Hand-over note after the visit to the hospital group

They disinfect wards and waiting rooms by hand at night, and want people out of the mist. They need a self-driving wheeled base with a robot arm that fogs disinfectant onto furniture, handles and walls. The floor it drives over needs treating too.

**Numbers**
- Ten machines a year. Build cost at most €60,000 each, and €20,000 of tooling for the whole product.
- Doors are 900 mm clear. For the lifts it may be 1,300 mm long with the arm folded, and weigh 150 kg.
- It must turn round in a lobby 4.5 m across.
- 0.8 m/s on the level, ramps of 1 in 12, thresholds of 10 mm.
- The arm carries 6 kg at its tool face, 800 mm out from its shoulder. They own other tools, so that face is ISO 9409-1-50-4-M6.
- A round lasts 4 hours on one charge. Their charging points and spare packs are 48 V. One filling gives 45 minutes of fog.

**Surroundings**
- Indoors, up to 40 °C, in its own mist, wiped down every shift. The arm should reach IP54. A leak inside must not reach the electrics.
- Patients wander. It must stop for a person or a low object in its path, and show bystanders how close they may stand. Stop functions follow IEC 60204-1.
- Staff must be able to push a dead machine aside.
- Somebody will grab whatever sensor stands up from the body: 200 N must not bend its support.

**Us**
We are a small builder of special machines. Two fitters will assemble these, and ten a year will never repay a hard mould.

---

## What a night round asks

I size for the 150 kg limit, 1,472 N.

- **Ramp, 1 in 12:** 122 N of slope plus about 29 N of rolling drag is 151 N. On two driven 280 mm wheels that is 151 × 0.14 / 2 = 10.6 N m each.
- **Threshold, 10 mm:** the front axle carries 736 N and needs 736 × 0.40 = 294 N of push, or 20.6 N m per driven wheel.
- **Arm level at full stretch:** this load sizes the shoulder.
- **Energy:** 4 hours from a 48 V, 35 Ah pack leaves 1,680 / 4 = 420 W on average.

## Main choices

| Choice | Taken | Rival, and why it loses |
|---|---|---|
| Running gear | Two driven rear wheels, two steered front wheels, all 280 mm | Driven pair with castors: a 280 mm castor sweeps too much of a 700 mm body. A 100 mm castor needs 0.75 of its load to climb 10 mm, against 0.40 |
| Joint sizes | Size 25 gears in J1 to J3, size 17 in J4 to J6 | Size 17 throughout: 54 N m peak, where the shoulder needs 128. Size 25 throughout: 1.3 kg more in each outer joint adds about 26 N m at the shoulder, past its rating |
| Frame | Welded steel | Welded aluminium: lighter, but the mass limit doesn't ask for it |
| Skins | Formed ABS with printed details | Injection moulding: its moulds would break the tooling budget |
| Liquid | In the nose, ahead of a bulkhead | Over the battery: every leak would run onto the supply |

## Four wheels under an outstretched arm

Wheelbase is 640 mm and track 620 mm. The stretched arm and its load make 13.1 kg m about the shoulder. That moves the centre of mass of a 125 kg machine by 0.10 m, and the tyres stand 0.31 m out.

Each rear wheel has a 250 W, 30:1 gear motor giving 15 N m continuously and 40 N m at peak. Its 68 rpm makes 1.0 m/s. A red lever behind each rear wheel frees it by hand.

One servo steers both front wheels through splayed arms: 30° at the inner wheel, 23° at the outer. Turning at a standstill scrubs about 2 × 0.7 × 368 N × 0.025 m = 13 N m at the kingpins. The linkage makes that 20 N m at the servo with the wheels straight and 25 N m at full lock, over its 20 N m rating but well under its 40 N m peak.

The front stub axles are 20 mm C45. They narrow to 16 mm in the knuckle, where a doubled wheel load and 240 N sideways give (736 × 44 + 240 × 140) / 402 = 164 MPa. The kingpin, also 16 mm, takes (736 × 60 + 240 × 163) / 402 = 207 MPa. Normalised C45 yields at about 305 MPa, but both shoulders are drawn sharp: their fillets and fatigue life must be worked out before release.

Each axle swings as a whole on two pivots against two springs, with 8 mm up and 6 mm down. It can't roll, so the tyres take up a twisted floor.

## Six axes from two cartridges

With estimated link masses, the shoulder holds 9.81 × (9 × 0.205 + 3 × 0.46 + 3 × 0.67 + 2.5 × 0.80 + 0.5 × 0.89 + 6 × 0.90) = 128 N m.

| Joint | Needs, N m | Rated / peak, N m | Brake, N m |
|---|---|---|---|
| J1 | 11, on the ramp | 138 / 160 | 160 |
| J2 | 128 | 138 / 160 | 160 |
| J3 | 50 | 95 / 160 | 160 |
| J4, J5 | 8 | 27 / 50 | 40 |
| J6 | 6, load 100 mm off axis | 27 / 50 | 40 |

The large motor's 1.9 N m × 100 × 0.73 gives the 138 N m. J2 keeps 32 N m at peak for acceleration.

Each joint holds a hollow strain wave reducer with its own crossed roller bearing, a frameless motor, a brake and two encoders. Both sizes share one board and one board mount. The upper arm is a 92 mm tube with a 6 mm wall: 128,000 / 32,700 = 4 MPa, so it is there for stiffness.

A 48 V pair and a five-core lead run through a 13 mm bore from joint to joint. The fog hose and tool cable stay outside, in loops. They limit J1 and J4 to ±180°, J5 to ±90° and J6 to ±135°.

## Wet nose, dry middle

A 2.6 l tank and a pump stand in a drip pan with a drain and a leak sensor. Behind them a bulkhead, trays and liners enclose the controllers, and two filtered fans blow inward. The pressure hose crosses this bay in a sleeve that drains back to the pan. At 50 ml/min the tank lasts 52 minutes. Four 10 W UV bars under the belly treat the floor.

## Seeing people, and being seen

Two safety scanners above the deck look out at about 490 mm. Two radars, 250 mm above the floor, cover low objects at nose and tail. A 3D lidar navigates. Three line lasers draw the keep-out edge on the floor, ahead and at the sides. The arm with its fogger reaches about 530 mm past the tail, which needs a fourth.

## Ten sets a year

| Pieces | Material | Process, and what it asks |
|---|---|---|
| Frame, axles, motor plates, arm foot | S355 | Sawn 30 mm tube and laser-cut plate, welded; the holes for the arm, the axle pivots and the kingpins are made after welding. The foot is turned |
| Trays, rims, liners, bulkhead | 5052-H32 | Laser-cut; liners and bulkhead folded, trays tapped for their units |
| Arm links | A356 | Sand-cast with 5 mm walls, bores machined; the upper arm uses one pattern twice |
| Arm tube, front hubs, board mounts, motor housings | 6061-T6 | Turned |
| Torque discs | 7075-T6 | Turned, windows milled |
| Rotor shafts, knuckles, stub axles, rear hubs | C45 | Turned |
| Shells, decks | ABS, 3 mm | Vacuum-formed and routed; the decks have 3° of draft |
| Joint caps, pods, plinth, skirts, fogger drum, drip pan | PA12 | Powder-printed, no tooling |
| Belt trims | Stainless 304 | Laser-cut, folded, polished |

Gears, motors, brakes, bearings, wheels, sensors, battery and controllers are bought.

## Putting it together, and opening it

The fitters weld the frame, hang the axles, fit trays and electrics, then the bodywork, wheels and sensors. The arm is built on the bench meanwhile, and comes last, on four M8 screws into a 12 mm seat. No shell carries it.

The battery slides out behind a skirt. With plinth and rear pod off, the rear deck lifts 50 mm and slides back off the arm's foot. Each joint's board lies under a cap with four screws.

## Against the brief

| Target | Verdict |
|---|---|
| 900 mm doors | Met: 762 mm over the side lasers, about 800 mm over the tyres at full lock |
| 1,300 mm long | Met: 1,183 mm, with the front laser 33 mm ahead of the body |
| 150 kg | Met by estimate: 125 kg; to be weighed |
| Turn in 4.5 m | Met: about 3.8 m at the nose corner |
| 0.8 m/s, 1 in 12 | Met: 1.0 m/s; 10.6 of 15 N m |
| 10 mm threshold | Torque met, 20.6 of 40 N m; needs a grip of 0.4, to be tested on wet floors |
| 6 kg at 800 mm; tool face | Met at 800 mm by the estimated link masses: at most 128 − 6 × 9.81 × 0.1 = 122 of 138 N m. At 900 mm only 7% is left, so the links must be weighed before that reach is allowed; ISO pattern kept |
| 4 hours, 48 V | To be tested: all 24 V loads take 245 W, which leaves about 150 W for arm and wheels after losses |
| 45 minutes of fog | Met: 52 |
| Floor treated | Dose to be tested; stray UV, from lamps level with the skirts' lower edge, to be worked out against IEC 62471 |
| 40 °C | To be tested; the hub bearings keep 0.024 of their 0.035 mm press |
| Mist, wiping, IP54, leaks | To be tested |
| Stopping, warning lines, IEC 60204-1 | Missed for low objects beside the flanks, see below, and for a warning line at the tail; the rest to be tested |
| Pushed when dead | Levers fitted; effort to be tested |
| 200 N on a sensor | Lidar bracket met, 200 × 163 / 120 = 272 of 355 MPa under the worst slanting pull; printed pods to be tested |
| €60,000 and €20,000 | Not costed; printed details, formed skins, sand castings and two joint sizes serve both |

Two weak spots stay open. The joints have software stops only: they need hard stops, or proof that the two-channel monitoring halts a runaway joint before hose and leads tear. The outside hose costs the arm part of its range; the hospitals must still say whether the rest reaches all they want fogged.

Two others can hurt someone, and must change before release; the model that follows doesn't have either remedy yet:

- The low zone beside the flanks isn't watched, though in a turn they sweep floor that the nose hasn't crossed. Each flank needs safety sensors of its own, and one more radar isn't enough. A 900 mm door leaves about 100 mm beside the body; at that distance a 100° field, even from 120 mm inside the skin, spans 2 × 220 × tan 50° = 524 mm of a flank 1,150 mm long. The kind and number of sensors, their places, their safety inputs, their draw on the pack and a field that still lets the machine through that door have to be worked out.
- The bodywork overhangs its front support by about 260 mm, so nobody should sit on the nose, yet it is as high as a chair and patients wander. The frame must support the deck there, at some cost in weight. The tank slides in from the front, under the scanner's seat, so a support welded across its way would shut it in. How the support comes off, its strength and the machine's tipping under a seated adult have to be worked out. The tail overhangs by about 206 mm and needs the same.

design.py (build123d, millimetres) builds the pieces and their assembly, and ends with product, the parts list, where each made piece names the folder of its shop programs. Its other words: bodies: what moves as one, the first standing still; joins: how the copies of a body hold; joints: a tree, each at 0 in the pose drawn; stops: copies that meet at the end of a range; loops: pins that close a linkage; couples: gears, screws, belts and cables; rolls: how it runs on the floor; springs: their two ends; cables: drawn only; order: each copy with the way it comes from, and how far; show: about six seconds of the product at work; along: threaded on before the wire is fixed; yearly: how many are made in a year; spec: the ratings, loads, sizes and flows of such a product; drives: what moves each axis; tools: tool points with their payload. Part 1 of 5:

FILE: design.py
"""Mobile disinfection robot: a four-wheeled base that carries a six-axis collaborative arm and a fogger."""

import math
from dataclasses import dataclass
from functools import cache

from build123d import *


# ---------------------------------------------------------------- standard sizes
PITCH = {3: 0.5, 4: 0.7, 5: 0.8, 6: 1, 8: 1.25, 10: 1.5, 12: 1.75, 16: 2}
CLEAR = {3: 3.4, 4: 4.5, 5: 5.5, 6: 6.6, 8: 9, 10: 11, 12: 13.5}
CAP_HEAD = {3: 5.5, 4: 7, 5: 8.5, 6: 10, 8: 13, 10: 16}  # ISO 4762
BUTTON_HEAD = {3: 5.7, 4: 7.6, 5: 9.5}  # ISO 7380
SUNK_HEAD = {3: 6.72, 4: 8.96, 5: 11.2, 3.4: 6.9, 4.5: 9.2, 5.5: 11.4}  # ISO 10642 heads, and the countersinks of their clearance holes
NUT = {6: (10, 5.2), 8: (13, 4), 12: (18, 14.4), 16: (19, 4)}  # across flats, height
DRILL_POINT = 0.3  # height of a drill's cone for each millimetre of its diameter
FIT, DISC_PLAY = 0.02, 0.1  # off a spigot that centres, and off a torque disc or coupling ring
BEARING_PRESS, BUSH_PRESS = 0.012, 0.04  # interference of a ball bearing's ring on a steel shaft, and of a plain bush, whose bore is sold that much over size (E7) and closes to size when pressed in
HUB_PRESS = 0.035  # interference of the wheel bearings (6204-2RS, clearance C3) in the aluminium front hubs, bored R6
PIN_D, PIN_L, PIN_TIGHT, PIN_SLIP = 4.008, 12, 3.98, 4.03  # the dowels that carry torque (ISO 8734, 4 m6), the hole that keeps them, and the hole that slips off them
DIAMOND_D, DIAMOND, DIAMOND_NECK = 3.99, (3.2, 5.2), (3, 0.8)  # a diamond dowel's head (4 g6), the diagonals of its flanks, which leave two lands 0.8 wide, and its grinding relief
LEAD, EDGE_BREAK = 0.5, 0.4  # lead-in chamfers; the cut edges of large plates that a hand meets

# ---------------------------------------------------------------- the arm
ARM_Y, FOOT_Z = -15, 449  # middle of the arm's seat
SHOULDER_H, UPPER_ARM, FOREARM, WRIST = 135, 411, 368, 121
POSE = (-3, -66.8, 115.8, 0, 41, 0)  # J1 to J6, counted from the arm pointing up
SEAM = 1  # gap between two links
J1_DROP, J2_OUT, FOREARM_OUT, J4_RISE, J5_OUT, J6_RISE = 76, 70, 6, 108, 58, 68  # from each crossing of axes to the seams; FOREARM_OUT: from J1's axis to the forearm's, along J2
TUBE_D, TUBE_WALL, TUBE_OUT, TUBE_SOCKET, NECK_REACH = 92, 6, 64, 30, 115
TUBE_SCREWS = (60, 180, 300)  # round each end of the tube, from its outer side
CAST_WALL, CAP_WALL, CAP_GAP, CAP_EDGE = 5, 3, 1.5, 5  # walls
RING, RING_SLOPE = 13, 0.08  # thickness and taper of the tapped rings in the castings
CAP_TAB, TAB_TIP, TAB_WALL, TAB_CUTTER = (10, 5), 5, 4.5, 12  # a cap's tab: width and thickness, length past its screw; the wall left at its milled seat, and the seat's cutter
CAP_GASKET = (2, 2)  # foam tape on a cap's edge: width and free thickness
FOOT_D, FOOT_NECK, FOOT_FLANGE, FOOT_PCD, FOOT_PILOT = 170, 116, 12, 152, 100
FLANGE_D, FLANGE_FACE, FLANGE_RECESS, RECESS_DEPTH, FLANGE_PCD = 88, 63, 31.5, 6, 50  # ISO 9409-1-50-4-M6
FLANGE_BORE = 16  # plugged against the fog
COUPLING_L, COUPLING_BORE = 14, 58
CENTRE_TUBE, CENTRE_BORE, SHAFT_END, SHAFT_BORE, SHAFT_FLATS, SHAFT_TIP = 15, 13, 20, 16, 18.5, 18  # the bus plugs pass the tube's bore
REAR_BEARING, REAR_BALL, TUBE_BEARING = (20, 32, 7), 3.5, (15, 21, 4)  # 6804 and 6702
WAVE_WASHER, WAVE_HIGH, WAVES = (26.4, 31.6, 0.4), 1.6, 3  # presses the 6804's sliding outer ring with 50 N, and with 40 to 60 N if the lengths stray by 0.3
OUTPUT_Z, INPUT_L, SHAFT_FLANGE, BRAKE_L, BRAKE_FLANGE, BRAKE_SPIGOT, BRAKE_STEP = 2, 6.5, 4, 12, 4, 48, 2.5
STANDOFF, BOARD_D, BOARD_BORE, BOARD_PCD, BOARD_T, BOARD_NOTCH = 10, 62, 14, 42, 1.6, 7
MOTOR_RING_Z, TUBE_SEAT_Z, MOUNT_T, OUTPUT_RING_Z, PAD_Z, BOARD_Z = 0.5, 4, 9, 9.5, 11, 13  # behind the brake
ENCODER_RING, AIR_GAP, READER, GAP_PAD = (30, 3), 0.5, (6, 12, 2), (8, 26, 2.5)  # ring: outside, width; head: depth, width, corner; pad: sides, thickness
BOARD_TURN, READER_ANGLE, LEAD_ANGLE, LEAD_R = -60, 210, 270, 30  # a board's x axis, toward its bridge, from the neck; the others from that axis
BOARD_PLUGS = {"centre power": (-12.2, 20.6), "centre bus": (-17.5, 14), "neck power": (-0.5, 19.8), "neck bus": (-0.5, 26.4), "gauges": (-21.5, 7.2), "brake": (-17.5, -17.5), "motor": (26.5, 0)}
POWER_PITCH, MOTOR_PITCH, POWER_PLUG_H, SIGNAL_PLUG_H = 5, 3.5, 18, 7.3  # XT30 and MR30; their height and that of a JST GH when mated


@dataclass(frozen=True)
class Size:
    """A joint cartridge. Depths count from the mouth of its casting."""
    name: str
    flange: float  # strain wave unit: flange, its thickness, depth of its seat, screws
    flange_t: float
    seat: float
    pcd: float
    count: int
    screw: int
    body: float  # body and the depth of its end
    back: float
    output: float  # output face and its bolt circle
    hub_pcd: float
    shaft: float  # hollow input shaft, its flange and bolt circle
    bore: float
    input: float
    input_pcd: float
    stator: float  # frameless motor: outside, stack, end windings, gap and rotor bore
    stack: float
    winding: float
    gap: float
    rotor: float
    tie_pcd: float  # long screws through brake and motor housing
    brake: float
    disc: float  # torque disc: outside, thickness, outer bolt circle, windows, spokes
    disc_t: float
    disc_pcd: float
    window: tuple
    spoke: float
    seal: tuple
    wire: float  # motor wires over their insulation, and the hole for the three
    lead_hole: float

    @property
    def input_end(self):
        return self.back + INPUT_L

    @property
    def stack_start(self):
        return self.input_end + SHAFT_FLANGE + 4 + self.winding

    @property
    def housing_end(self):
        return self.stack_start + self.stack + self.winding + 10

    @property
    def brake_end(self):
        return self.housing_end + BRAKE_L

    @property
    def board(self):
        return self.brake_end + BOARD_Z

    @property
    def disc_top(self):
        return OUTPUT_Z + self.disc_t


LARGE = Size("Large", 110, 9, 19, 100, 8, 4, 90, 46.5, 76, 57, 35, 29, 56, 48, 70, 28, 5, 51, 40, 80, 68, 108, 10, 98, (35, 44), 9, (111, 115), 2.3, 5.5)
SMALL = Size("Small", 80, 7, 16, 72, 6, 3, 64, 42, 54, 40, 24, 19, 40, 33, 50, 14, 4, 35, 26, 56.5, 48, 80, 8, 72, (24.5, 31.5), 7, (81.5, 87), 1.8, 4.5)


@dataclass(frozen=True)
class Casting:
    """A link's housing: a barrel along -z round its cartridge, and a neck toward +x."""
    size: Size
    barrel: tuple  # rows: depth, radius
    neck: tuple  # rows: x, z, half height, half width, lean
    blend: float
    cap: tuple  # depth of the cap's seam on the axis, and its slope toward the neck
    socket: tuple  # bore of the neck's end, its depth, and the bore behind it
    driven: Size = None  # the joint whose torque disc is screwed to the neck
    cap_screws: tuple = (90, 125, 235, 270)  # round the barrel, from the neck


SHOULDER = Casting(LARGE, ((0, 58.5), (40, 59.5), (80, 60), (115, 58), (145, 49), (166, 34)),
                   tuple((x, -J1_DROP, 58, 58, 0) for x in (0, 35, J2_OUT - SEAM)), 10, (122, 0.4), (LARGE.disc, LARGE.disc_top - SEAM, 86), LARGE)
HEAD = Casting(LARGE, ((0, 58), (35, 60), (70, 62), (108, 59), (141, 48), (164, 32)),
               tuple((x, -TUBE_OUT, a, b, 0) for x, a, b in ((5, 53, 56), (45, 52, 54), (80, 51, 52), (NECK_REACH, 50.5, 50.5))), 20, (102, 0.5), (TUBE_D, TUBE_SOCKET, 82),
               cap_screws=(90, 140, 220, 270))
ELBOW = Casting(SMALL, ((0, 44.5), (50, 55), (108, 61), (150, 58), (184, 47), (204, 31)),
                tuple((x, -J4_RISE, r, r, 0) for x, r in ((0, 52), (30, 55), (J2_OUT - FOREARM_OUT - SEAM, 58))), 8, (152, 0.4), (LARGE.disc, LARGE.disc_top - SEAM, 86), LARGE)
FORE = Casting(SMALL, ((0, 44), (35, 45), (75, 48), (105, 45), (130, 37), (145, 27)),
               ((5, -64, 44, 41, 0), (50, -68, 39, 35, 0), (98, -62, 29, 28, 22), (143, -28, 26, 26, 45), (184, 19, 32, 32, 42), (214, 47, 40, 40, 22), (235, 56.5, 44, 44, 5), (FOREARM - J4_RISE - SEAM, J5_OUT, 44.5, 44.5, 0)),
               25, (93, 0.55), (SMALL.disc, SMALL.disc_top + COUPLING_L - SEAM, 70), cap_screws=(90, 130, 230, 270))
HAND = Casting(SMALL, ((0, 44), (35, 45.5), (68, 46), (110, 44), (140, 35), (158, 24)),
               tuple((x, -J6_RISE, 44, 44, 0) for x in (0, 30, J5_OUT - SEAM)), 10, (104, 0.4), (SMALL.disc, SMALL.disc_top - SEAM, 62), SMALL)
CAP_SCREW_BACK = 9  # from a cap's seam to its screws

# ---------------------------------------------------------------- the tool, from the flange's face
DRUM_D, DRUM_RING, DRUM_SEAM, DRUM_FRONT, DRUM_EDGE, DRUM_WALL, DRUM_PCD, LIP_HOLES = 122, 130, 58, 128, 22, 3, 130, 36
SNOUT_D, SNOUT_TIP, SNOUT_STEP, SNOUT_END, SNOUT_PCD = 62, 52, 158, 190, 50
FAN, FAN_T, FILTER_T, BLOWER_T, FAN_HOLES, TOOL_FAN_Z, HOSE_Y, NOZZLE_THREAD = 80, 25, 5, 38, 71.5, 66, -47, 12
AIR_IN, AIR_OUT, AIR_SPOKE, DRUM_SEAL = (22, 4), (10, 20), 4, (110, 3)  # slots in the drum's seam; radii of the three slots round the nozzle; O-ring

# ---------------------------------------------------------------- the body; its front, with the light bar, lies toward -y
HALF_W, NOSE, TAIL, CORNER = 348, -604, 546, 175
MID_Y = (NOSE + TAIL) / 2
SHELL_TOP, SHELL_LOW, SHELL_SEAM, SHELL_WALL, SILL, SHUT = 345, 128, -85, 3, 222, 0.6
TUCK = ((355, -0.6), (SHELL_TOP, 0), (290, 3.5), (230, 14), (195, 28), (160, 54), (SHELL_LOW, 96), (120, 111))  # height, and how far the shell is drawn in there
FRONT_ARCH = ((SHELL_SEAM + 20, SILL), (-182, SILL, 12), (-200, 298, 75), (-385, 298, 150), (-476, 196, 80), (-508, 100))
REAR_ARCH = ((478, 100), (475, 190, 80), (420, 306, 110), (268, 306, 100), (176, SILL, 12), (SHELL_SEAM - 20, SILL))
PANEL_W, PANEL_TOP, RIBS, RIB_PITCH, RIB_W, RIB_TOP = 316, 226, 9, 33, 23, 207
CHIN_W, CHIN_IN, CHIN_DEPTH, CHIN_LOW, CHIN_CORNER = 376, 106, 62, 64, 42
CHIN_RELIEF, RELIEF_CORNER = 10, 3  # notches in a chin's upper inner corners, which the gear motors' lever forks swing into
SKIRT_X, SKIRT_Y, SKIRT_L, SKIRT_LOW, SKIRT_KNEE, GROOVES, GROOVE_PITCH, GROOVE_W = 296, 21, 298, 62, 180, 8, 31, 14
RIM_T, RIM_W, RIM_GAP, RIM_SCREW_X, RIM_TAB = 4, 56, 0.6, 283, (11, 18)  # the gap lets a shell shrink; a tab at each screw: how far past it, half width
CLEAT, CLEAT_IN, CLEAT_SCREWS, BOND = (80, 33, 3), 47, [(-25, 39), (25, 39)], 0.15  # bonded face: length, height, wall; its shelf and screws, from the body's outline; glue lines
CLEAT_X, CLEAT_Y = 110, {True: (-385, -258, -130), False: (-40, 144, 328)}  # at the ends, and along the sides of the front and the rear shell
BELT_IN, TRIM_IN, TRIM_T, TRIM_FOLD, TRIM_LEAN, TRIM_FOOT = 20, 13, 1.5, 374, 20, 16
DECK_LAP, TAIL_FOOT = 12, 32  # a belt corner's flange inside the deck; the tail trim's screwed foot
DECK_IN, DECK_LOW, DECK_CROWN, DECK_ACROSS, DECK_ALONG, DECK_EDGE, DECK_DRAFT, DECK_SEAM, LIP_RISE = 10, 384, 458, 1900, 4200, 11, 3, -130, 24
BAR_W, BAR_T, BAR_TOP, BAR_END, BAR_EDGE = 360, 25, 422, 12, 6
BAR_BOND = 0.5  # line of elastic MS polymer glue, on which the acrylic bar can grow along its steel trim
BAR_LAND = (30, 8, 40)  # under the bar's middle, to set that line: length, ramps and their blends
MARKER_Y, MARKER_H, MARKER_T = (105, 325), 8, 5
PLINTH_W, PLINTH_L, PLINTH_R, PLINTH_SCREW_Z, PORT_Z = 190, 182, 40, 485, 471
POD_W, POD_L, POD_R, POD_TOP, POD_FLOOR, POD_OUT, SCANNER_OFF = 100, 136, 35, 478, 421, 335, 12
POD_FOOT, SCANNER_LEAD, POD_SCREWS, POD_PINS = (78, 118), -32, ((-16, 50), (16, 50), (-26, -48), (26, -48)), ((0, -52), (0, 52))
LIDAR_Z, LIDAR_PLATE, LIDAR_PLATE_T, LIDAR_HOLES, BRACKET_T, BRACKET_W = 538, 96, 10, 80, 4, 56
LIDAR_POCKET = (10, 4)  # open recesses round the screws in the plate's front corners: radius, depth
FRONT_LASER_Z, SIDE_LASER_Z, LASER_Y, LASER_DIP, LASER_D, LASER_L = 362, 367, -62, 20, 18, 28
STOP_AT, CORNER_SCREWS = (-200, 262), ((145, 12), (137, 45), (145, 78))  # the screws: radius and angle in the belt's corners
SEAM_STRIP, POD_SEAL, PLINTH_SEAL = (644, 35, 2), (1.5, 10), (3, 4)  # strip: length, width, thickness; foam tapes: thickness, width

# ---------------------------------------------------------------- running gear
WHEELBASE, TRACK, TYRE_D, TYRE_W, RIM_D, RIM_FACE, TREAD_BLOCKS = 640, 620, 280, 80, 220, 33, 18
AXLE_Y, AXLE_Z, WHEEL_TURN = WHEELBASE / 2, TYRE_D / 2, (-55, 15)
HUB_D, HUB_IN, HUB_OUT, HUB_PCD, STUB_D, HUB_BEARING = 72, -34, 12, 59, 20, (20, 47, 14)  # from the wheel's middle plane
PIVOT_Y, ARM_X, ARM_T, STOP_PIN, DROOP, SWING, SHIM_PACK = 150, 168, 8, (50, 20), 2, 2.7, 2  # swing axles; the shims are picked to suit the welded widths
SPRING_FREE, SPRING_COILS = 68, 4.5  # the robot's weight presses each spring by 8, to the height as drawn
BEAM_L, BEAM_Z, BEAM_WALL, SPRING_X, SPRING_D, SPRING_WIRE, SPIGOT_H = 470, 205, 3, 110, 36, 4.5, 10
KINGPIN_X, KINGPIN_D, KNUCKLE_D, KNUCKLE_FLATS, KNUCKLE_LOW, KNUCKLE_TOP, BUSH_FLANGE = 250, 16, 40, 32, 120, 163, 2
STEER_ARM, DROP_ARM, STEER = (32, -55), (13, -80), 16  # the arms splay outward, so that at full lock the inner wheel turns 30 and the outer 23 degrees
SERVO_Y, SERVO_D, SERVO_PCD, HORN_PCD, HORN_BOSS, KINGPIN_FLOAT, WASHER_M8 = -262, 70, 56, 26, 12, 0.3, (8.4, 16, 1.6)
MOTOR_D, MOTOR_L, MOTOR_PILOT, MOTOR_PCD = 86, 190, 40, 66
LEVER_AT, LEVER, LEVER_SWING = (52, 35), (72, 8, 6), 25  # a gear motor's freewheel lever: pivot off the axis and behind the face; length, width, thickness
GUSSET, GUSSET_Z, GUSSET_SLOPE = (145, 100, 4), 201, 27  # along a swing arm, along the beam, thickness; its height at the beam

# ---------------------------------------------------------------- frame and trays
TUBE, TUBE_T, RAIL_WALL, RAIL_X, RAIL_Y, RAIL_TOP = 30, 2, 4, 165, (-495, 465), 280
TOWER, SEAT, SEAT_T, PLATE_T, BRIDGE_W, CARRIER_L, CARRIER_W = 76, 190, 12, 6, 60, 596, 40
CARRIER_TOP = SHELL_TOP - RIM_T
CARRIER_Y = (-AXLE_Y, ARM_Y - TOWER - TUBE / 2 - CARRIER_W / 2, ARM_Y + TOWER + TUBE / 2 + CARRIER_W / 2, AXLE_Y)
BELLY_Z, TRAY_T, FLOOR_BAR_Y, SIDE_X = 70, 5, 137, RAIL_X + TUBE / 2
BATTERY, BATTERY_HOLES, BATTERY_PLUG, LAMP, LAMP_HOLES = (330, 220, 135), (280, 170), 8, (250, 30, 8), 230
DECK_BUFFER_X, DECK_BUFFER = 200, (30, 12, 100)  # head, its height, and stud
TRAYS = {"Nose tray": (-425, 400, 136), "Front tray": (-215, 480, 136), "Middle tray": (ARM_Y, 480, 120), "Rear tray": (200, 480, 166), "Tail tray": (410, 480, 106)}  # middle, width, length
UNITS = {  # tray, middle on it, length, width, height
    "Tank": ("Nose tray", (-37, -5), 270, 110, 100), "Pump": ("Nose tray", (148, 12), 50, 70, 45),
    "Computer": ("Front tray", (-140, 11), 150, 110, 60), "Converter": ("Front tray", (5, 11), 70, 110, 40), "Charge diode": ("Middle tray", (62, 36), 36, 30, 22),
    "Arm controller": ("Rear tray", (46, 2), 340, 130, 95), "Contactor": ("Rear tray", (-186, -40), 66, 46, 48), "Contactor-2": ("Tail tray", (-106, 0), 66, 46, 48),
    "Safety controller": ("Rear tray", (-186, 20), 66, 56, 45), "Wheel drive": ("Tail tray", (22, -7), 130, 90, 38),
    "Radar": ("Nose tray", (0, -53), 100, 28, 60), "Radar-2": ("Tail tray", (0, 38), 100, 28, 60)}  # the radars hang under their trays, and look out through the shells
POWER_BOARD, POWER_BOARD_AT, POWER_BOARD_HOLES, FAN_X, TANK_CAP = (150, 100), (150, 11), (140, 90), (-105, -15), (-55, 44, 14)  # the cap: place, diameter, height
BATTERY_PLUGS = {"drives": (106, 0), "converter": (106, -30), "charge": (134, 0), "key": (134, -30)}
TRAY_BUSHES = {"Middle tray": {**BATTERY_PLUGS, "servo": (52, -55)}, "Rear tray": {"radars": (-128, 97)}, "Tail tray": {"right": (125, 385), "left": (125, 425)}}  # where leads go through the trays
BUSH_HOLE, WALL_GROMMET, PORT_GROMMET = 20, (8, 12, 16), (15, 20, 25)  # grommets: bore, hole, flange
APRON_TRAYS, APRON_HALF, APRON_END, TRAY_TILT = ("Front tray", "Rear tray"), 145, TOWER + TUBE / 2 + 1, 30  # an apron ends that far from the arm's axis
LINER_T, LINER_X, LINER_Y, LINER_LAP, LINER_FOOT = 1.5, 243.5, (-298, 468.5), 5, 20  # walls of the dry bay: their outer faces, their lap under the rims, the feet of the end walls
LINER_SCREWS, END_WALL_SCREWS = (232, (-240, -160, -15, 125, 262, 410)), (-205, -110, 110, 205)
BULKHEAD_Y, BULKHEAD_HALF, BULKHEAD_GAP, BULKHEAD_SEAL = -284, 317, 4, (9, 6)  # its gap to deck and rims; the foam tape over it
BULKHEAD_PORTS, LAMP_PORT = {"scanner": (-110, 399), "hose": (55, 378), "liquid": (178, 395), "lights": (225, 372)}, (215, 75)
PAN, PAN_WALL, PAN_SEAT, PAN_DRAIN, LEAK_AT = (376, 124, 25), 2.5, 8, (132, -48), (165, -45)  # drip pan under tank and pump; places on the nose tray
PAN_HOLE = 5.5  # wide for its M4 screws, since the long print shrinks unevenly
HOSE_D, SLEEVE, SLEEVE_X, HOSE_BEND = 6, (6.5, 8), 3, 21

# ---------------------------------------------------------------- ways of modelling

def flat(points, at=Plane.XY):
    """A sketch through (u, v) points; a third number rounds that corner."""
    face = Face(Wire.make_polygon([p[:2] for p in points]))
    for u, v, radius in (p for p in points if len(p) > 2):
        face = face.fillet_2d(radius, [face.vertices().sort_by_distance((u, v, 0))[0]])
    return face.moved(at.location)


def upright(at):
    """The plane through the z axis of at, with radius across and z up."""
    return Plane(at.origin, at.x_dir, -at.y_dir)


def spin(profile, at=Plane.XY, mode=Mode.ADD):
    """Revolves a profile of (r, z) about the z axis of at."""
    revolve(flat(profile, upright(at)), Axis(at.origin, at.z_dir), mode=mode)


def ring(bore, outside, low, high, at=Plane.XY, mode=Mode.ADD):
    spin([(bore / 2, low), (outside / 2, low), (outside / 2, high), (bore / 2, high)], at, mode)


def prism(points, low, high, at=Plane.XY, mode=Mode.ADD):
    extrude(flat(points, at.offset(low)), high - low, dir=at.z_dir, mode=mode)


def oblong(u0, u1, v0, v1, radius=0):
    return [(u, v, radius) if radius else (u, v) for u, v in ((u0, v0), (u1, v0), (u1, v1), (u0, v1))]


def block(x0, x1, y0, y1, z0, z1, radius=0, mode=Mode.ADD):
    prism(oblong(x0, x1, y0, y1, radius), z0, z1, mode=mode)


def polar(radius, angle):
    return radius * math.cos(math.radians(angle)), radius * math.sin(math.radians(angle))


def circle(d, count, first=0):
    return [polar(d / 2, first + 360 * k / count) for k in range(count)]


def corners(u, v):
    return [(-u, -v), (u, -v), (u, v), (-u, v)]


def top(z):
    return Plane.XY.offset(z)


def under(z):
    """A face that looks down; its second axis is -y."""
    return Plane((0, 0, z), (1, 0, 0), (0, 0, -1))


def radial(radius, angle, z):
    return Plane((*polar(radius, angle), z), (0, 0, 1), (*polar(1, angle), 0))


@dataclass
class Holes:
    """Holes that enter the face at. kind: plain, sunk (for a countersunk head), reamed (through), dowel (blind, reamed), tapped (through) or blind (tapped)."""
    at: Plane
    spots: list
    d: float
    depth: float
    kind: str = "plain"

    @property
    def core(self):
        if self.kind in ("reamed", "dowel"):
            return round(self.d - 0.2, 1)
        return round(self.d - PITCH[self.d], 2) if self.kind in ("tapped", "blind") else self.d

    @property
    def drilled(self):
        return self.depth + (2.5 * PITCH[self.d] if self.kind == "blind" else 0.6 if self.kind == "dowel" else 0)

    def places(self, lift=0):
        return [self.at.location * Pos(u, v, lift) for u, v in self.spots]


def dowel_holes(at, spots, d=PIN_SLIP):
    return Holes(at, spots, d, PIN_L / 2 + 1, "dowel")


def drill(*patterns):
    for h in patterns:
        r, core = h.d / 2, h.core / 2
        profile = [(0, 0), (r, 0), (r, -h.depth), (0, -h.depth)]
        if h.kind in ("blind", "dowel"):
            profile[3:] = [(core, -h.depth), (core, -h.drilled), (0, -h.drilled - h.core * DRILL_POINT)]
        if h.kind == "sunk":
            profile[:2] = [(0, 1), (SUNK_HEAD[h.d] / 2 + 1, 1), (r, r - SUNK_HEAD[h.d] / 2)]
        bit = Solid.revolve(flat(profile, Plane.XZ), 360, Axis.Z)
        add([bit.moved(place) for place in h.places()], mode=Mode.SUBTRACT)


def stepped(low, *steps):
    """A profile from the height low, through steps of (diameter, up to this height)."""
    starts = [low, *(z for _, z in steps)]
    return [point for (d, z), start in zip(steps, starts) for point in ((d / 2, start), (d / 2, z))]


@dataclass
class Turned:
    """A lathe piece: its outside and its bore as (r, z) with z rising, and its holes. Both ends get lead-in chamfers."""
    outside: list
    inside: list = ()
    holes: list = ()
    lead: float = LEAD

    def chamfered(self, profile, toward):
        (r0, z0), (r1, z1), c = profile[0], profile[-1], self.lead
        start = [(r0 + toward * c, z0), (r0, z0 + c)] if profile[1][0] == r0 else [profile[0]]
        end = [(r1, z1 - c), (r1 + toward * c, z1)] if profile[-2][0] == r1 else [profile[-1]]
        return [*start, *profile[1:-1], *end]

    @property
    def skin(self):
        return self.chamfered(self.outside, -1)

    @property
    def bore(self):
        return self.chamfered(self.inside, 1) if self.inside else []


def turned(shape):
    with BuildPart() as part:
        spin(shape.skin + (shape.bore[::-1] or [(0, shape.outside[-1][1]), (0, shape.outside[0][1])]))
        drill(*shape.holes)
    return part.part


@dataclass
class Plate:
    """A flat piece on z = 0. cuts: round holes (u, v, d); windows: outlines; holes: those drilled after cutting."""
    thickness: float
    outline: list
    cuts: list = ()
    windows: list = ()
    holes: list = ()

    def sketch(self):
        with BuildSketch() as blank:
            add(flat(self.outline) if isinstance(self.outline, list) else self.outline)
            for u, v, d in self.cuts:
                with Locations((u, v)):
                    Circle(d / 2, mode=Mode.SUBTRACT)
            for window in self.windows:
                add(flat(window), mode=Mode.SUBTRACT)
        return blank.sketch.face()


def plate(shape):
    with BuildPart() as part:
        extrude(shape.sketch(), shape.thickness, dir=(0, 0, 1))
        drill(*shape.holes)
    return part.part


def sized(spots, d):
    return [(u, v, d) for u, v in spots]


@dataclass
class Folded:
    """Sheet with parallel bends along x. Each flange is a Plate that runs from v = 0 to its length; bends: (length of the flange before, angle, from x, to x).
    notches: (from x, to x, v on the second flange), cut from there out through the third."""
    flanges: list
    bends: list
    notches: list = ()

    @property
    def thickness(self):
        return self.flanges[0].thickness

    @property
    def radius(self):
        return 1.5 * self.thickness

    def pivot(self, angle):
        return self.thickness + self.radius if angle > 0 else -self.radius

    def places(self):
        places = [Location()]
        for length, angle, *_ in self.bends:
            places.append(places[-1] * Pos(0, length, self.pivot(angle)) * Rot(angle, 0, 0) * Pos(0, 0, -self.pivot(angle)))
        return places


def folded(shape):
    with BuildPart() as part:
        for flange, place in zip(shape.flanges, shape.places()):
            add(plate(flange).moved(place))
        for (length, angle, x0, x1), place in zip(shape.bends, shape.places()):
            edge = flat(oblong(x0, x1, 0, shape.thickness), Plane.XZ.offset(-length)).moved(place)
            revolve(edge, Axis((0, length, shape.pivot(angle)), (math.copysign(1, angle), 0, 0)).located(place), abs(angle))
        for x0, x1, v in shape.notches:
            prism(oblong(x0, x1, v, v + 100), -100, 100, Plane(shape.places()[1]), Mode.SUBTRACT)
    return part.part


@dataclass
class Sawn:
    """Square tube, or bar if it has no wall, along z from 0."""
    length: float
    wall: float = TUBE_T
    holes: list = ()


def sawn(shape):
    with BuildPart() as part:
        with BuildSketch():
            RectangleRounded(TUBE, TUBE, shape.wall + 1) if shape.wall else Rectangle(TUBE, TUBE)
            if shape.wall:
                RectangleRounded(TUBE - 2 * shape.wall, TUBE - 2 * shape.wall, 1, mode=Mode.SUBTRACT)
        extrude(amount=shape.length)
        drill(*shape.holes)
    return part.part


# ---------------------------------------------------------------- standard parts

def washer(bore, outside, thickness):
    with BuildPart() as part:
        ring(bore, outside, 0, thickness)
    return part.part


def hexagon(flats, low, high, mode=Mode.ADD):
    prism(circle(flats / math.cos(math.radians(30)), 6), low, high, mode=mode)


def screw(head, d, length):
    with BuildPart() as part:
        shank = [(0, -length), (0.4 * d, -length), (d / 2, 0.1 * d - length)]
        if head == "Cap":
            high, r = d, CAP_HEAD[d] / 2
            spin([*shank, (d / 2, 0), (r, 0), (r, 0.9 * d), (r - 0.1 * d, d), (0, d)])
        elif head == "Sunk":
            high, r = 0, SUNK_HEAD[d] / 2
            spin([*shank, (d / 2, d / 2 - r), (r, 0), (0, 0)])
        else:
            high, r = (0.55 * d, BUTTON_HEAD[d] / 2) if head == "Button" else (0.83 * d, 0.95 * d)
            spin([*shank, (d / 2, 0), (r, 0), (r, 0.2 * high), (0.8 * r, 0.7 * high), (0.5 * r, high), (0, high)])
        hexagon(0.8 * d if head == "Cap" else 0.62 * d, high - 0.45 * d, high, Mode.SUBTRACT)
    return part.part


def nut(d):
    flats, high = NUT[d]
    with BuildPart() as part:
        hexagon(flats, 0, high)
        ring(0, d, 0, high, mode=Mode.SUBTRACT)
    return part.part


def bearing_ring(size, outer):
    bore, outside, wide = size
    third = (outside - bore) * 0.316
    return washer(bore + third + 0.2, outside, wide) if outer else washer(bore, bore + third, wide)


def rotor_bearing_ring(outer):
    bore, outside, wide = REAR_BEARING
    with BuildPart() as part:
        add(bearing_ring(REAR_BEARING, outer))
        with Locations((0, 0, wide / 2)):
            Torus((bore + outside) / 4, REAR_BALL / 2 + (0 if outer else 0.04), mode=Mode.ADD if outer else Mode.SUBTRACT)
    return part.part


def make_wave_washer():
    bore, outside, thickness = WAVE_WASHER
    wave = (WAVE_HIGH - thickness) / 2
    edges = [Edge.make_spline([(*polar(d / 2, a), wave + polar(wave, WAVES * a)[0]) for a in range(0, 360, 10)], periodic=True) for d in (bore, outside)]
    with BuildPart() as part:
        extrude(Face.make_surface_from_curves(*edges), thickness, dir=(0, 0, 1))
    return part.part


def grommet(bore, hole, flange, wall):
    with BuildPart() as part:
        spin(stepped(-wall - 2, (flange, -wall), (hole, 0), (flange, 2)) + [(bore / 2, 2), (bore / 2, -wall - 2)])
        fillet(part.edges().filter_by(GeomType.CIRCLE).group_by(SortBy.RADIUS)[-1], 0.8)
    return part.part


def flanged_bush(bore, outside, length, flange, flange_t):
    with BuildPart() as part:
        spin([(bore / 2, flange_t), (flange / 2, flange_t), (flange / 2, 0), (outside / 2, 0), (outside / 2, -length), (bore / 2, -length)])
    return part.part


def make_standoff():
    with BuildPart() as part:
        hexagon(5.5, 0, STANDOFF)
        ring(0, 3, -6, 0)
        drill(Holes(top(STANDOFF), [(0, 0)], 3, 7))
    return part.part


def pin(d, low, high):
    with BuildPart() as part:
        ring(0, d, low, high)
    return part.part


def make_diamond_dowel():
    """The round shank lies below z = 0. The head bears along y, and lets its hole stray by 0.09 along x."""
    (across, along), (neck, relief), r, end = DIAMOND, DIAMOND_NECK, DIAMOND_D / 2, PIN_L / 2
    with BuildPart() as part:
        spin([(0, 0), (neck / 2, 0), (neck / 2, relief), (r, relief), (r, end - LEAD), (r - LEAD, end), (0, end)])
        prism([(across / 2, 0), (0, along / 2), (-across / 2, 0), (0, -along / 2)], 0, end, mode=Mode.INTERSECT)
        ring(0, PIN_D, -end, 0)
    return part.part


def make_insert():
    with BuildPart() as part:
        ring(3, 4, -4, 0)
    return part.part

# ---------------------------------------------------------------- the arm's castings and caps

@cache
def barrel(rows, wall=0):
    """A joint's bullet-shaped barrel, or the room inside it."""
    end, tip = rows[-1]
    with BuildPart() as body:
        with BuildSketch(Plane.XZ):
            with BuildLine():
                Spline([(r - wall * (1 + 0.2 * (s / end) ** 3), wall * (s / end) ** 4 - s) for s, r in rows])
                Polyline((tip - 1.2 * wall, wall - end), (0, wall - end), (0, 0), (rows[0][1] - wall, 0))
            make_face()
        revolve(axis=Axis.Z)
        if not wall:
            fillet(body.edges().sort_by(Axis.Z)[0], CAP_EDGE)
    return body.part.solid().rotate(Axis.Z, 180)


def neck(rows, wall=0):
    """The neck that leaves a barrel, lofted through oval sections, or the room inside it."""
    ovals = []
    for x, z, high, wide, lean in rows:
        along, rise = polar(1, lean)
        ovals.append(Wire([Edge.make_ellipse(high - wall, wide - wall, Plane((x, 0, z), (rise, 0, -along), (along, 0, rise)))]))
    return Solid.make_loft(ovals)


def neck_face(c):
    return Plane((c.neck[-1][0], 0, c.neck[-1][1]), (0, 0, 1), (1, 0, 0))


@cache
def skin(c):
    with BuildPart() as body:
        add(barrel(c.barrel))
        add(neck(c.neck))
        one, other = body.faces().filter_by(GeomType.PLANE, reverse=True).sort_by(SortBy.AREA)[-2:]
        fillet([e for e in one.edges() if any(e.is_same(f) for f in other.edges())], c.blend)
    return body.part


def beyond_seam(c, gap=0, draft=0):
    """All that lies on the cap's side of its slanted seam. The seam is milled flat; as cast it falls away from the parting by draft."""
    depth, slope = c.cap
    edge = [(-90, 90 * draft), (0, 0), (90, 90 * draft)] if draft else [(-90, 0), (90, 0)]
    section = flat([*edge, (90, -150), (-90, -150)], Plane((-90, 0, 90 * slope - depth - gap * math.hypot(1, slope)), (0, 1, 0), (1, 0, 0)))
    return Solid.extrude(section, (180, 0, -180 * slope))


def notch_width(c):
    return c.driven.hub_pcd + CAP_HEAD[c.driven.screw] + 4


def notch(c, gap=0):
    """Opening opposite the neck for the screws of the next joint; a tongue of the cap closes it."""
    half, z = notch_width(c) / 2 - gap, c.neck[-1][1]
    return Solid.extrude(flat([(-half, z + half, half - 0.01), (-half, z - 130), (half, z - 130), (half, z + half, half - 0.01)], Plane((-80, 0, 0), (0, 1, 0), (1, 0, 0))), (55, 0, 0))


@cache
def room(c, stock=0):
    """The cored hollow of a casting, with stock left in its bores."""
    s, (bore, deep, behind), face = c.size, c.socket, neck_face(c)
    mouth_ring = s.seat + RING
    neck_ring = deep + (RING if c.driven else 4)
    with BuildPart() as hollow:
        add(barrel(c.barrel, CAST_WALL))
        if not c.driven:
            add(neck(c.neck, CAST_WALL))
        spin([(0, 5), (70, 5), (70, -mouth_ring - 25 * RING_SLOPE), (0, 45 * RING_SLOPE - mouth_ring)], mode=Mode.SUBTRACT)
        spin([(0, 20), (bore / 2 + 3, 20), (bore / 2 + 3, -neck_ring - 10 * RING_SLOPE), (0, (bore / 2 - 7) * RING_SLOPE - neck_ring)], face, Mode.SUBTRACT)
        spin([(0, 1), (s.body / 2 - stock, 1), (s.body / 2 - stock, -mouth_ring - 6), (0, -mouth_ring - 6)])
        spin([(0, 1), (behind / 2, 1), (behind / 2, -neck_ring - 8), (0, -neck_ring - 8)], face)
    return hollow.part


@cache
def radius_at(c, depth):
    """The barrel's half width at that depth."""
    return max(p.Y for p, _ in barrel(c.barrel).find_intersection_points(Axis((0, 0, -depth), (0, 1, 0))))


def flange_pins(s):
    return circle(s.pcd, 2, 720 / s.count)


def hub_pins(s, facing=1):
    """On a reducer's output, or with facing -1 on the face that looks at it."""
    return circle(s.hub_pcd, 2, -facing * 180 / s.count)


def rim_pins(s, facing=1):
    """On a torque disc, or with facing -1 on the face that looks at it."""
    return circle(s.disc_pcd, 2, facing * (90 + 90 / s.count))


def casting_holes(c):
    """Threads and dowels for the reducer's flange; those at the neck; the cap's screws."""
    s, face, (bore, deep, _) = c.size, neck_face(c), c.socket
    mouth = [Holes(top(-s.seat), circle(s.pcd, s.count, 180 / s.count), s.screw, 2 * s.screw + 1, "blind"), dowel_holes(top(-s.seat), flange_pins(s), PIN_TIGHT)]
    if c.driven:
        d = c.driven
        at_neck = [Holes(face.offset(-deep), circle(d.disc_pcd, d.count, 180 / d.count), d.screw, 2 * d.screw + 1, "blind"), dowel_holes(face.offset(-deep), rim_pins(d, -1))]
    else:
        angles, back = ([a + 180 for a in TUBE_SCREWS], deep / 2) if c is HEAD else (range(0, 360, 60), COUPLING_L / 2)
        at_neck = [Holes(Plane(face.location * radial(c.neck[-1][2], a, back - deep).location), [(0, 0)], CLEAR[4], c.neck[-1][2] - bore / 2 + 1, "sunk") for a in angles]
    return mouth, at_neck, [Holes(radial(radius_at(c, depth), a, -depth), [(0, 0)], CLEAR[3], CAST_WALL + 3, "sunk") for a, depth, *_ in cap_tabs(c)]


def housing(c):
    s, (bore, deep, _) = c.size, c.socket
    mouth, at_neck, for_cap = casting_holes(c)
    with BuildPart() as part:
        add(skin(c))
        add(room(c), mode=Mode.SUBTRACT)
        add(beyond_seam(c), mode=Mode.SUBTRACT)
        if c.driven:
            add(notch(c), mode=Mode.SUBTRACT)
        spin([(0, 0), (s.flange / 2 + 0.2 + LEAD, 0), (s.flange / 2 + 0.2, -LEAD), (s.flange / 2 + 0.2, -s.seat), (s.body / 2 + LEAD, -s.seat), (s.body / 2 - 1, -s.seat - LEAD - 1), (0, -s.seat - LEAD - 1)], mode=Mode.SUBTRACT)
        spin([(0, 0), (bore / 2 + LEAD, 0), (bore / 2, -LEAD), (bore / 2, -deep), (0, -deep)], neck_face(c), Mode.SUBTRACT)
        for ends, floor in tab_seats(c):
            with BuildSketch(top(-floor)):
                SlotCenterPoint((ends[0] + ends[1]) / 2, ends[1], TAB_CUTTER)
            extrude(amount=-30, mode=Mode.SUBTRACT)
        drill(*mouth, *at_neck, *for_cap)
    return part.part


def cap_tabs(c):
    """For each of a cap's screws: its angle and depth, the depth of the cap's rim there, and how far out its tab reaches."""
    for a in c.cap_screws:
        seam = c.cap[0] + round(c.cap[1] * polar(radius_at(c, c.cap[0]) - CAST_WALL, a)[0])
        depth = seam - CAP_SCREW_BACK
        yield a, depth, seam + CAP_GAP + 3, round(radius_at(c, depth) - TAB_WALL, 1)


def tab_seats(c):
    """The flats in a casting's wall on which the cap's tabs slide in and bear: the two ends of the cutter's way, and the depth of its floor."""
    half = CAP_TAB[0] / 2 + 0.5
    for a, depth, _, reach in cap_tabs(c):
        yield [Vector(reach - TAB_CUTTER / 2, v).rotate(Axis.Z, a) for v in (-half, half)], depth - TAB_TIP - 1


def cap_side(c, gap):
    return beyond_seam(c, gap).fuse(notch(c, gap)) if c.driven else beyond_seam(c, gap)


def cap(c):
    wide, thick = CAP_TAB
    with BuildPart() as part:
        add(skin(c))
        add(cap_side(c, CAP_GAP), mode=Mode.INTERSECT)
        add(barrel(c.barrel, CAP_WALL), mode=Mode.SUBTRACT)
        for a, depth, rim, reach in cap_tabs(c):  # the tabs carry the inserts, whose faces the screws clamp to the casting's wall
            tab, tip, root = upright(Plane.XY.rotated((0, 0, a))), TAB_TIP - depth, [(radius_at(c, s) - 1.5, -s) for s in (rim + 1, rim + 9)]
            prism([(reach - thick, tip), (reach - 1, tip), (reach, tip - 1), (reach, -rim), *root, (reach - thick, -rim - 2)], -wide / 2, wide / 2, tab)
            drill(Holes(radial(reach, a, -depth), [(0, 0)], 4, thick))
    return part.part


def cap_gasket(c):
    """Runs all round a cap's edge and its tongue. Drawn at its free thickness: the casting squeezes it by a quarter"""
    wide, thick = CAP_GASKET
    with BuildPart() as part:
        add(barrel(c.barrel, 0.2))
        add(barrel(c.barrel, 0.2 + wide), mode=Mode.SUBTRACT)
        add(cap_side(c, CAP_GAP - thick).cut(cap_side(c, CAP_GAP)), mode=Mode.INTERSECT)
    return part.part


def make_shoulder():
    return housing(SHOULDER)


def make_upper_arm_head():
    return housing(HEAD)


def make_elbow():
    return housing(ELBOW)


def make_forearm():
    return housing(FORE)


def make_wrist():
    return housing(HAND)


def make_shoulder_cap():
    return cap(SHOULDER)


def make_upper_arm_cap():
    return cap(HEAD)


def make_elbow_cap():
    return cap(ELBOW)


def make_forearm_cap():
    return cap(FORE)


def make_wrist_cap():
    return cap(HAND)


# ---------------------------------------------------------------- the joint cartridges

def tie_spots(s):
    return circle(s.tie_pcd, 4, 45)


def brake_pins(s):
    return circle(s.tie_pcd, 2)


def behind(depth):
    """A face that looks to the back of a joint."""
    return under(-depth).rotated((0, 0, -BOARD_TURN))


def lead_spot(s):
    return polar(s.stator / 2 - 5, LEAD_ANGLE)


MOUNT_SCREWS, BOARD_SCREWS = circle(BOARD_PCD, 3), circle(BOARD_PCD, 3, 60)


def brake_threads(s):
    return Holes(behind(s.brake_end), MOUNT_SCREWS, 3, 7)


def reducer_housing(s):
    with BuildPart() as part:
        spin([(s.shaft / 2 + 0.5, -s.back), (s.input / 2 + 1, -s.back), (s.input / 2 + 1, -s.back - 2), (s.stator / 2, -s.back - 2), (s.stator / 2, -s.back),
              (s.body / 2 - 1, -s.back), (s.body / 2 - FIT / 2, 1 - s.back), (s.body / 2 - FIT / 2, -s.seat), (s.flange / 2, -s.seat), (s.flange / 2, s.flange_t - s.seat), (s.body / 2, s.flange_t - s.seat),
              (s.body / 2, 1), (s.output / 2 + 0.4, 1), (s.output / 2 + 0.4, -14), (s.shaft / 2 + 0.5, -14)])
        drill(Holes(top(s.flange_t - s.seat), circle(s.pcd, s.count, 180 / s.count), CLEAR[s.screw], s.flange_t), Holes(top(s.flange_t - s.seat), flange_pins(s), PIN_SLIP, s.flange_t),
              Holes(under(-s.back), tie_spots(s), 3, 10))
    return part.part


def reducer_output(s):
    with BuildPart() as part:
        ring(s.shaft + 1, s.output, -13.7, OUTPUT_Z)
        drill(Holes(top(OUTPUT_Z), circle(s.hub_pcd, s.count), s.screw, 10), dowel_holes(top(OUTPUT_Z), hub_pins(s)))
    return part.part


def reducer_input(s):
    with BuildPart() as part:
        ring(s.bore, s.shaft, -s.input_end, -3)
        ring(s.bore, s.input, -s.input_end, -s.back - 0.5)
        drill(Holes(under(-s.input_end), circle(s.input_pcd, 4), 3, 5.5))
    return part.part


def stator(s):
    with BuildPart() as part:
        ring(s.gap, s.stator, -s.stack_start - s.stack, -s.stack_start)
        ring(s.gap + 1, s.stator - 6, -s.stack_start - s.stack - s.winding, s.winding - s.stack_start)
    return part.part


def rotor(s):
    with BuildPart() as part:
        ring(s.rotor, s.gap - 1.2, -s.stack_start - s.stack, -s.stack_start)
    return part.part


def motor_housing_shape(s):
    """The bearing's seat is a plain bore, in which the outer ring slides: only the reducer's bearings locate the rotor along its axis."""
    low, shoulder, (_, seat, wide) = -s.housing_end, -s.stack_start - s.stack, REAR_BEARING
    inside = [((seat + FIT) / 2, low), ((seat + FIT) / 2, low + wide + WAVE_HIGH), (s.stator / 2 - 2, low + wide + WAVE_HIGH),
              (s.stator / 2 - 2, shoulder), (s.stator / 2 + 0.025, shoulder), (s.stator / 2 + 0.025, -s.back)]
    return Turned([(s.body / 2 - 0.5, low), (s.body / 2 - 0.5, -s.back)], inside,
                  [*(Holes(end, tie_spots(s), CLEAR[3], (s.housing_end - s.back) / 2 + 0.5) for end in (under(low), top(-s.back))), Holes(behind(s.housing_end), [lead_spot(s)], s.lead_hole, wide + WAVE_HIGH),
                   dowel_holes(under(low), brake_pins(s), PIN_TIGHT)])


def rotor_shaft_shape(s):
    tip, flange, shoulder = -s.brake_end - MOTOR_RING_Z, -s.input_end - SHAFT_FLANGE, WAVE_HIGH + REAR_BEARING[2] - s.housing_end
    outside = stepped(tip - ENCODER_RING[1], (SHAFT_TIP, tip), (SHAFT_END + BEARING_PRESS, shoulder), (23, -s.stack_start - s.stack), (s.rotor - 0.03, -s.stack_start), (s.rotor + 1.2, flange), (s.input, -s.input_end), (s.bore - FIT, 3 - s.input_end))
    return Turned(outside, stepped(tip - ENCODER_RING[1], (SHAFT_BORE, 3 - s.input_end)), [Holes(top(-s.input_end), circle(s.input_pcd, 4), CLEAR[3], SHAFT_FLANGE)], 0.3)


def rotor_shaft(s):
    with BuildPart() as part:
        add(turned(rotor_shaft_shape(s)))
        for side in (-1, 1):  # flats for the brake's disc
            block(-8, 8, side * SHAFT_FLATS / 2, side * 12, -s.brake_end - 2, -s.housing_end - 1, mode=Mode.SUBTRACT)
    return part.part


def centre_tube_shape(s):
    end = -s.brake_end - OUTPUT_RING_Z - ENCODER_RING[1]
    return Turned(stepped(end, (CENTRE_TUBE + BEARING_PRESS, s.disc_top)), stepped(end, (CENTRE_BORE, s.disc_top)), lead=0.3)


def torque_disc_shape(s):
    outside = stepped(0, (s.shaft + 1 - FIT, OUTPUT_Z), (2 * s.window[0] - 1, OUTPUT_Z + 0.5), (s.disc - DISC_PLAY, s.disc_top))
    return Turned(outside, stepped(0, (CENTRE_TUBE + 0.05, s.disc_top)),
                  [Holes(top(s.disc_top), circle(s.hub_pcd, s.count) + circle(s.disc_pcd, s.count, 180 / s.count), CLEAR[s.screw], s.disc_t),
                   Holes(top(s.disc_top), hub_pins(s) + rim_pins(s), PIN_TIGHT, s.disc_t, "reamed")])


def window_span(radii, spoke):
    """Middle radius and width of curved windows, and the angle from a spoke to their round ends."""
    middle, wide = sum(radii) / 2, radii[1] - radii[0]
    return middle, wide, math.degrees(math.asin((spoke + wide) / 2 / middle))


def windows(radii, spoke, count, low, high):
    middle, wide, start = window_span(radii, spoke)
    with BuildSketch(top(low)) as slots:
        for k in range(count):
            SlotArc(Edge.make_circle(middle, start_angle=360 * k / count + start, end_angle=360 * (k + 1) / count - start), wide)
    extrude(slots.sketch, high - low, mode=Mode.SUBTRACT)


def torque_disc(s):
    with BuildPart() as part:
        add(turned(torque_disc_shape(s)))
        windows(s.window, s.spoke, 4, 0, s.disc_top)
    return part.part


def gauge_foil(s):
    inner = s.window[0] - 1.6
    with BuildPart() as part:
        ring(2 * inner, 2 * inner + 2.8, s.disc_top, s.disc_top + 0.3)
        for k in range(4):  # one gauge on each spoke
            prism(oblong(inner + 0.5, inner + 5.5, -2.5, 2.5), s.disc_top, s.disc_top + 0.3, Plane.XY.rotated((0, 0, 90 * k)))
    return part.part

def brake_body(s):
    front, step, eye = -s.housing_end, BRAKE_STEP - s.brake_end, 13
    spigot = [(s.brake / 2, step), (BRAKE_SPIGOT / 2, step)] if s.brake > BRAKE_SPIGOT else []
    with BuildPart() as part:
        spin([(eye, front), (s.body / 2 - 0.5, front), (s.body / 2 - 0.5, front - BRAKE_FLANGE), (s.brake / 2, front - BRAKE_FLANGE), *spigot, (BRAKE_SPIGOT / 2, -s.brake_end), (11, -s.brake_end),
              (11, front - 5.3), (s.brake / 2 - 7.5, front - 5.3), (s.brake / 2 - 7.5, front - 2.3), (eye, front - 2.3)])
        drill(Holes(top(front), tie_spots(s), CLEAR[3], BRAKE_FLANGE), Holes(top(front), brake_pins(s), PIN_SLIP, BRAKE_FLANGE), Holes(behind(s.brake_end), [lead_spot(s)], s.lead_hole, BRAKE_L), brake_threads(s))
    return part.part


def brake_disc(s):
    with BuildPart() as part:
        with BuildSketch(top(-s.housing_end - 5.1)):
            Circle(SHAFT_END / 2 + 0.04)
            Rectangle(30, SHAFT_FLATS + 0.06, mode=Mode.INTERSECT)
        hole = extrude(amount=2.6, mode=Mode.PRIVATE)
        ring(1, s.brake - 16, -s.housing_end - 5.1, -s.housing_end - 2.5)
        add(hole, mode=Mode.SUBTRACT)
    return part.part


def seam_seal(s):
    """Drawn at its free thickness: the seam squeezes it by a third."""
    return washer(*s.seal, 1.5 * SEAM)


READER_R = ENCODER_RING[0] / 2 + AIR_GAP + READER[0] / 2
MOUNT_RIM, MOUNT_SLOT, MOUNT_GRIP, RIM_CUTTER, POST_SPAN = (33, 49), 6, 6, 12, 26  # the span: degrees from a post to the cutter's middle at the end of the cut beside it
RIM_CUTS = [(start + POST_SPAN, start + 120 - POST_SPAN, floor) for start, floor in ((-60, PAD_Z), (60, MOUNT_T), (180, MOUNT_T))]
BOARD_MOUNT = Turned(stepped(LEAD - BRAKE_STEP, (BOARD_D, MOUNT_T), (MOUNT_RIM[1], BOARD_Z)),
                     stepped(LEAD - BRAKE_STEP, (BRAKE_SPIGOT + FIT, 0), (ENCODER_RING[0] + 6, TUBE_SEAT_Z), (TUBE_BEARING[1] + FIT, TUBE_SEAT_Z + TUBE_BEARING[2]), (TUBE_BEARING[1] - 2, MOUNT_T), (MOUNT_RIM[0], BOARD_Z)),
                     [Holes(top(BOARD_Z), BOARD_SCREWS, 3, 7, "blind"), Holes(top(BOARD_Z), MOUNT_SCREWS, CLEAR[3], BOARD_Z), Holes(top(BOARD_Z), MOUNT_SCREWS, 6, BOARD_Z - MOUNT_GRIP)], 0.3)


def reader_outline(play=0):
    deep, wide, corner = READER
    return flat(oblong(READER_R - deep / 2 - play, READER_R + deep / 2 + play, -wide / 2 - play, wide / 2 + play, corner + play), Plane.XY.rotated((0, 0, READER_ANGLE)))


def make_board_mount():
    """Centres on the brake; holds the centre tube's bearing and the read head, carries the board on three posts, and takes the bridge's heat."""
    with BuildPart() as part:
        add(turned(BOARD_MOUNT))
        for start, end, floor in RIM_CUTS:
            with BuildSketch(top(floor)):
                SlotArc(Edge.make_circle(BOARD_PCD / 2, start_angle=start, end_angle=end), RIM_CUTTER)
            extrude(amount=BOARD_Z, mode=Mode.SUBTRACT)
        extrude(reader_outline(0.03), BOARD_Z, dir=(0, 0, 1), mode=Mode.SUBTRACT)
        with BuildSketch(top(-BRAKE_STEP)):  # way for the motor's wires
            SlotCenterPoint(polar(LEAD_R, LEAD_ANGLE), lead_spot(SMALL), MOUNT_SLOT)
        extrude(amount=BOARD_Z, mode=Mode.SUBTRACT)
    return part.part


def make_encoder_reader():
    with BuildPart() as part:
        extrude(reader_outline(), BOARD_Z - MOTOR_RING_Z, dir=(0, 0, -1))
    return part.part


def make_gap_pad():
    """Drawn at its free thickness: the board squeezes it by a fifth."""
    deep, wide, thickness = GAP_PAD
    with BuildPart() as part:
        block(MOUNT_RIM[0] / 2, MOUNT_RIM[0] / 2 + deep, -wide / 2, wide / 2, 0, thickness)
    return part.part


def make_drive_board():
    with BuildPart() as part:
        ring(BOARD_BORE, BOARD_D, 0, BOARD_T)
        drill(Holes(top(BOARD_T), BOARD_SCREWS, 3.2, BOARD_T), Holes(top(BOARD_T), [polar(BOARD_D / 2, LEAD_ANGLE)], BOARD_NOTCH, BOARD_T))
    return part.part


COUPLING = Turned(stepped(0, (SMALL.disc - DISC_PLAY, COUPLING_L)), stepped(0, (COUPLING_BORE, COUPLING_L)),
                  [Holes(under(0), circle(SMALL.disc_pcd, SMALL.count, 30), 3, 7, "blind"), dowel_holes(under(0), rim_pins(SMALL, -1)),
                   *(Holes(radial(SMALL.disc / 2, a, COUPLING_L / 2), [(0, 0)], 4, (SMALL.disc - COUPLING_BORE) / 2 + 0.3, "tapped") for a in range(0, 360, 60))])

# ---------------------------------------------------------------- foot, upper-arm tube and tool flange

FOOT_H = SHOULDER_H - J1_DROP - SEAM
FOOT_SOCKET = FOOT_H - LARGE.disc_top + SEAM
FOOT_BOLTS = [polar(FOOT_PCD / 2, a) for a in (60, 120, 240, 300)]
FOOT = Turned(stepped(-4, (FOOT_PILOT - 0.1, 0), (FOOT_D, FOOT_FLANGE), (FOOT_NECK, FOOT_H)), stepped(-4, (86, FOOT_SOCKET), (LARGE.disc, FOOT_H)),
              [Holes(top(FOOT_SOCKET), circle(LARGE.disc_pcd, 8, 22.5), 4, 9, "blind"), dowel_holes(top(FOOT_SOCKET), rim_pins(LARGE, -1)), Holes(top(FOOT_FLANGE), FOOT_BOLTS, CLEAR[8], FOOT_FLANGE),
               *(Holes(radial(FOOT_NECK / 2, a, PLINTH_SCREW_Z - FOOT_Z), [(0, 0)], 4, 9, "blind") for a in (0, 180)),
               *(Holes(radial(FOOT_NECK / 2, a, PORT_Z - FOOT_Z), [(0, 0)], 16, 16) for a in (90, 270))])
TUBE_L = UPPER_ARM - 2 * (NECK_REACH - TUBE_SOCKET)
ARM_TUBE = Turned(stepped(0, (TUBE_D - 0.1, TUBE_L)), stepped(0, (TUBE_D - 2 * TUBE_WALL, TUBE_L)),
                  [Holes(radial(TUBE_D / 2, a, z), [(0, 0)], 4, TUBE_WALL + 0.3, "tapped") for a in TUBE_SCREWS for z in (TUBE_SOCKET / 2, TUBE_L - TUBE_SOCKET / 2)])
FLANGE_Z = WRIST - J6_RISE
LIGHT_BORE, LIGHT_LOW, LIGHT_TOP, FLANGE_WEB = 84, FLANGE_Z - 15, FLANGE_Z - 4, 10  # the status light's seat
FLANGE_SCREWS = [Holes(radial(FLANGE_D / 2, a, SMALL.disc_top + COUPLING_L / 2), [(0, 0)], CLEAR[4], 5, "sunk") for a in range(0, 360, 60)]
TOOL_FLANGE = Turned(stepped(SEAM, (FLANGE_D, LIGHT_LOW), (LIGHT_BORE - 0.1, LIGHT_TOP), (FLANGE_FACE, FLANGE_Z)),
                     stepped(SEAM, (SMALL.disc, SMALL.disc_top + COUPLING_L), (76, FLANGE_Z - FLANGE_WEB), (FLANGE_BORE, FLANGE_Z - RECESS_DEPTH), (FLANGE_RECESS, FLANGE_Z)),
                     [Holes(top(FLANGE_Z), circle(FLANGE_PCD, 4, 45), 6, FLANGE_WEB, "tapped"), Holes(top(FLANGE_Z), [(0, FLANGE_PCD / 2)], 6, FLANGE_WEB, "reamed"),
                      Holes(radial(LIGHT_BORE / 2, 0, LIGHT_LOW + 2.5), [(0, 0)], 4, 4.5), *FLANGE_SCREWS])


def make_blanking_plug():
    with BuildPart() as part:
        spin([(0, 1.5), (10, 1.5), (10, 0), (FLANGE_BORE / 2 + 0.3, 0), (FLANGE_BORE / 2 + 0.3, RECESS_DEPTH - FLANGE_WEB), (0, RECESS_DEPTH - FLANGE_WEB)])
    return part.part


# ---------------------------------------------------------------- the fogger; +y of these pieces is up

DRUM_SCREWS, DRUM_SEAL_Z = circle(DRUM_PCD, 8, 22.5), TOOL_FAN_Z - 3.5


def drum_ring(low, high):
    ring(DRUM_D - 2 * DRUM_WALL, DRUM_RING - 2, low, high)
    for spot in DRUM_SCREWS:
        ring(0, 11, low, high, Plane((*spot, 0)))


def make_drum_back():
    with BuildPart() as part:
        inner = DRUM_D / 2 - DRUM_WALL
        spin([(0, -4), (FLANGE_RECESS / 2 - 0.15, -4), (FLANGE_RECESS / 2 - 0.15, 0), (40, 0), (42, 22), (DRUM_D / 2, DRUM_SEAM - 12), (DRUM_D / 2, DRUM_SEAM), (inner, DRUM_SEAM), (inner, DRUM_SEAM - 11), (39, 23), (37.5, 8), (0, 8)])
        drum_ring(DRUM_SEAM - 10, DRUM_SEAM)
        for u, v in corners(FAN_HOLES / 2, FAN_HOLES / 2):  # posts for the blower
            ring(0, 9, 25, TOOL_FAN_Z, Plane((u, v, 0)))
        edge, groove, half, low = inner - 0.3, inner - 0.8 * DRUM_SEAL[1], 0.6 * DRUM_SEAL[1], DRUM_SEAM + 1  # bulkhead between the blower's two sides, with the O-ring's groove
        spin([(FAN / 2 - 2, TOOL_FAN_Z - 3), (groove - 2.5, TOOL_FAN_Z - 3), (groove - 2.5, low), (edge, low), (edge, DRUM_SEAL_Z - half), (groove, DRUM_SEAL_Z - half), (groove, DRUM_SEAL_Z + half),
              (edge, DRUM_SEAL_Z + half), (edge, TOOL_FAN_Z), (FAN / 2 - 2, TOOL_FAN_Z)])
        spin([(42, 22), (DRUM_D / 2, DRUM_SEAM - 12), (DRUM_D / 2, 22)], mode=Mode.SUBTRACT)
        for k in range(8):  # air slots between the screws
            prism(oblong(inner - 2, DRUM_RING, -AIR_IN[0] / 2, AIR_IN[0] / 2), DRUM_SEAM - AIR_IN[1], DRUM_SEAM, Plane.XY.rotated((0, 0, 45 * k)), Mode.SUBTRACT)
        drill(Holes(top(8), circle(FLANGE_PCD, 4, 45), CLEAR[6], 8), Holes(under(0), [(0, -FLANGE_PCD / 2)], 6.2, 6), Holes(top(DRUM_SEAM), DRUM_SCREWS, 2.4, 10),
              Holes(top(TOOL_FAN_Z), corners(FAN_HOLES / 2, FAN_HOLES / 2), 3.4, 14), Holes(top(TOOL_FAN_Z), [(0, HOSE_Y)], 6.2, 3), Holes(radial(48, 0, 16), [(0, 0)], 13, 16))
    return part.part
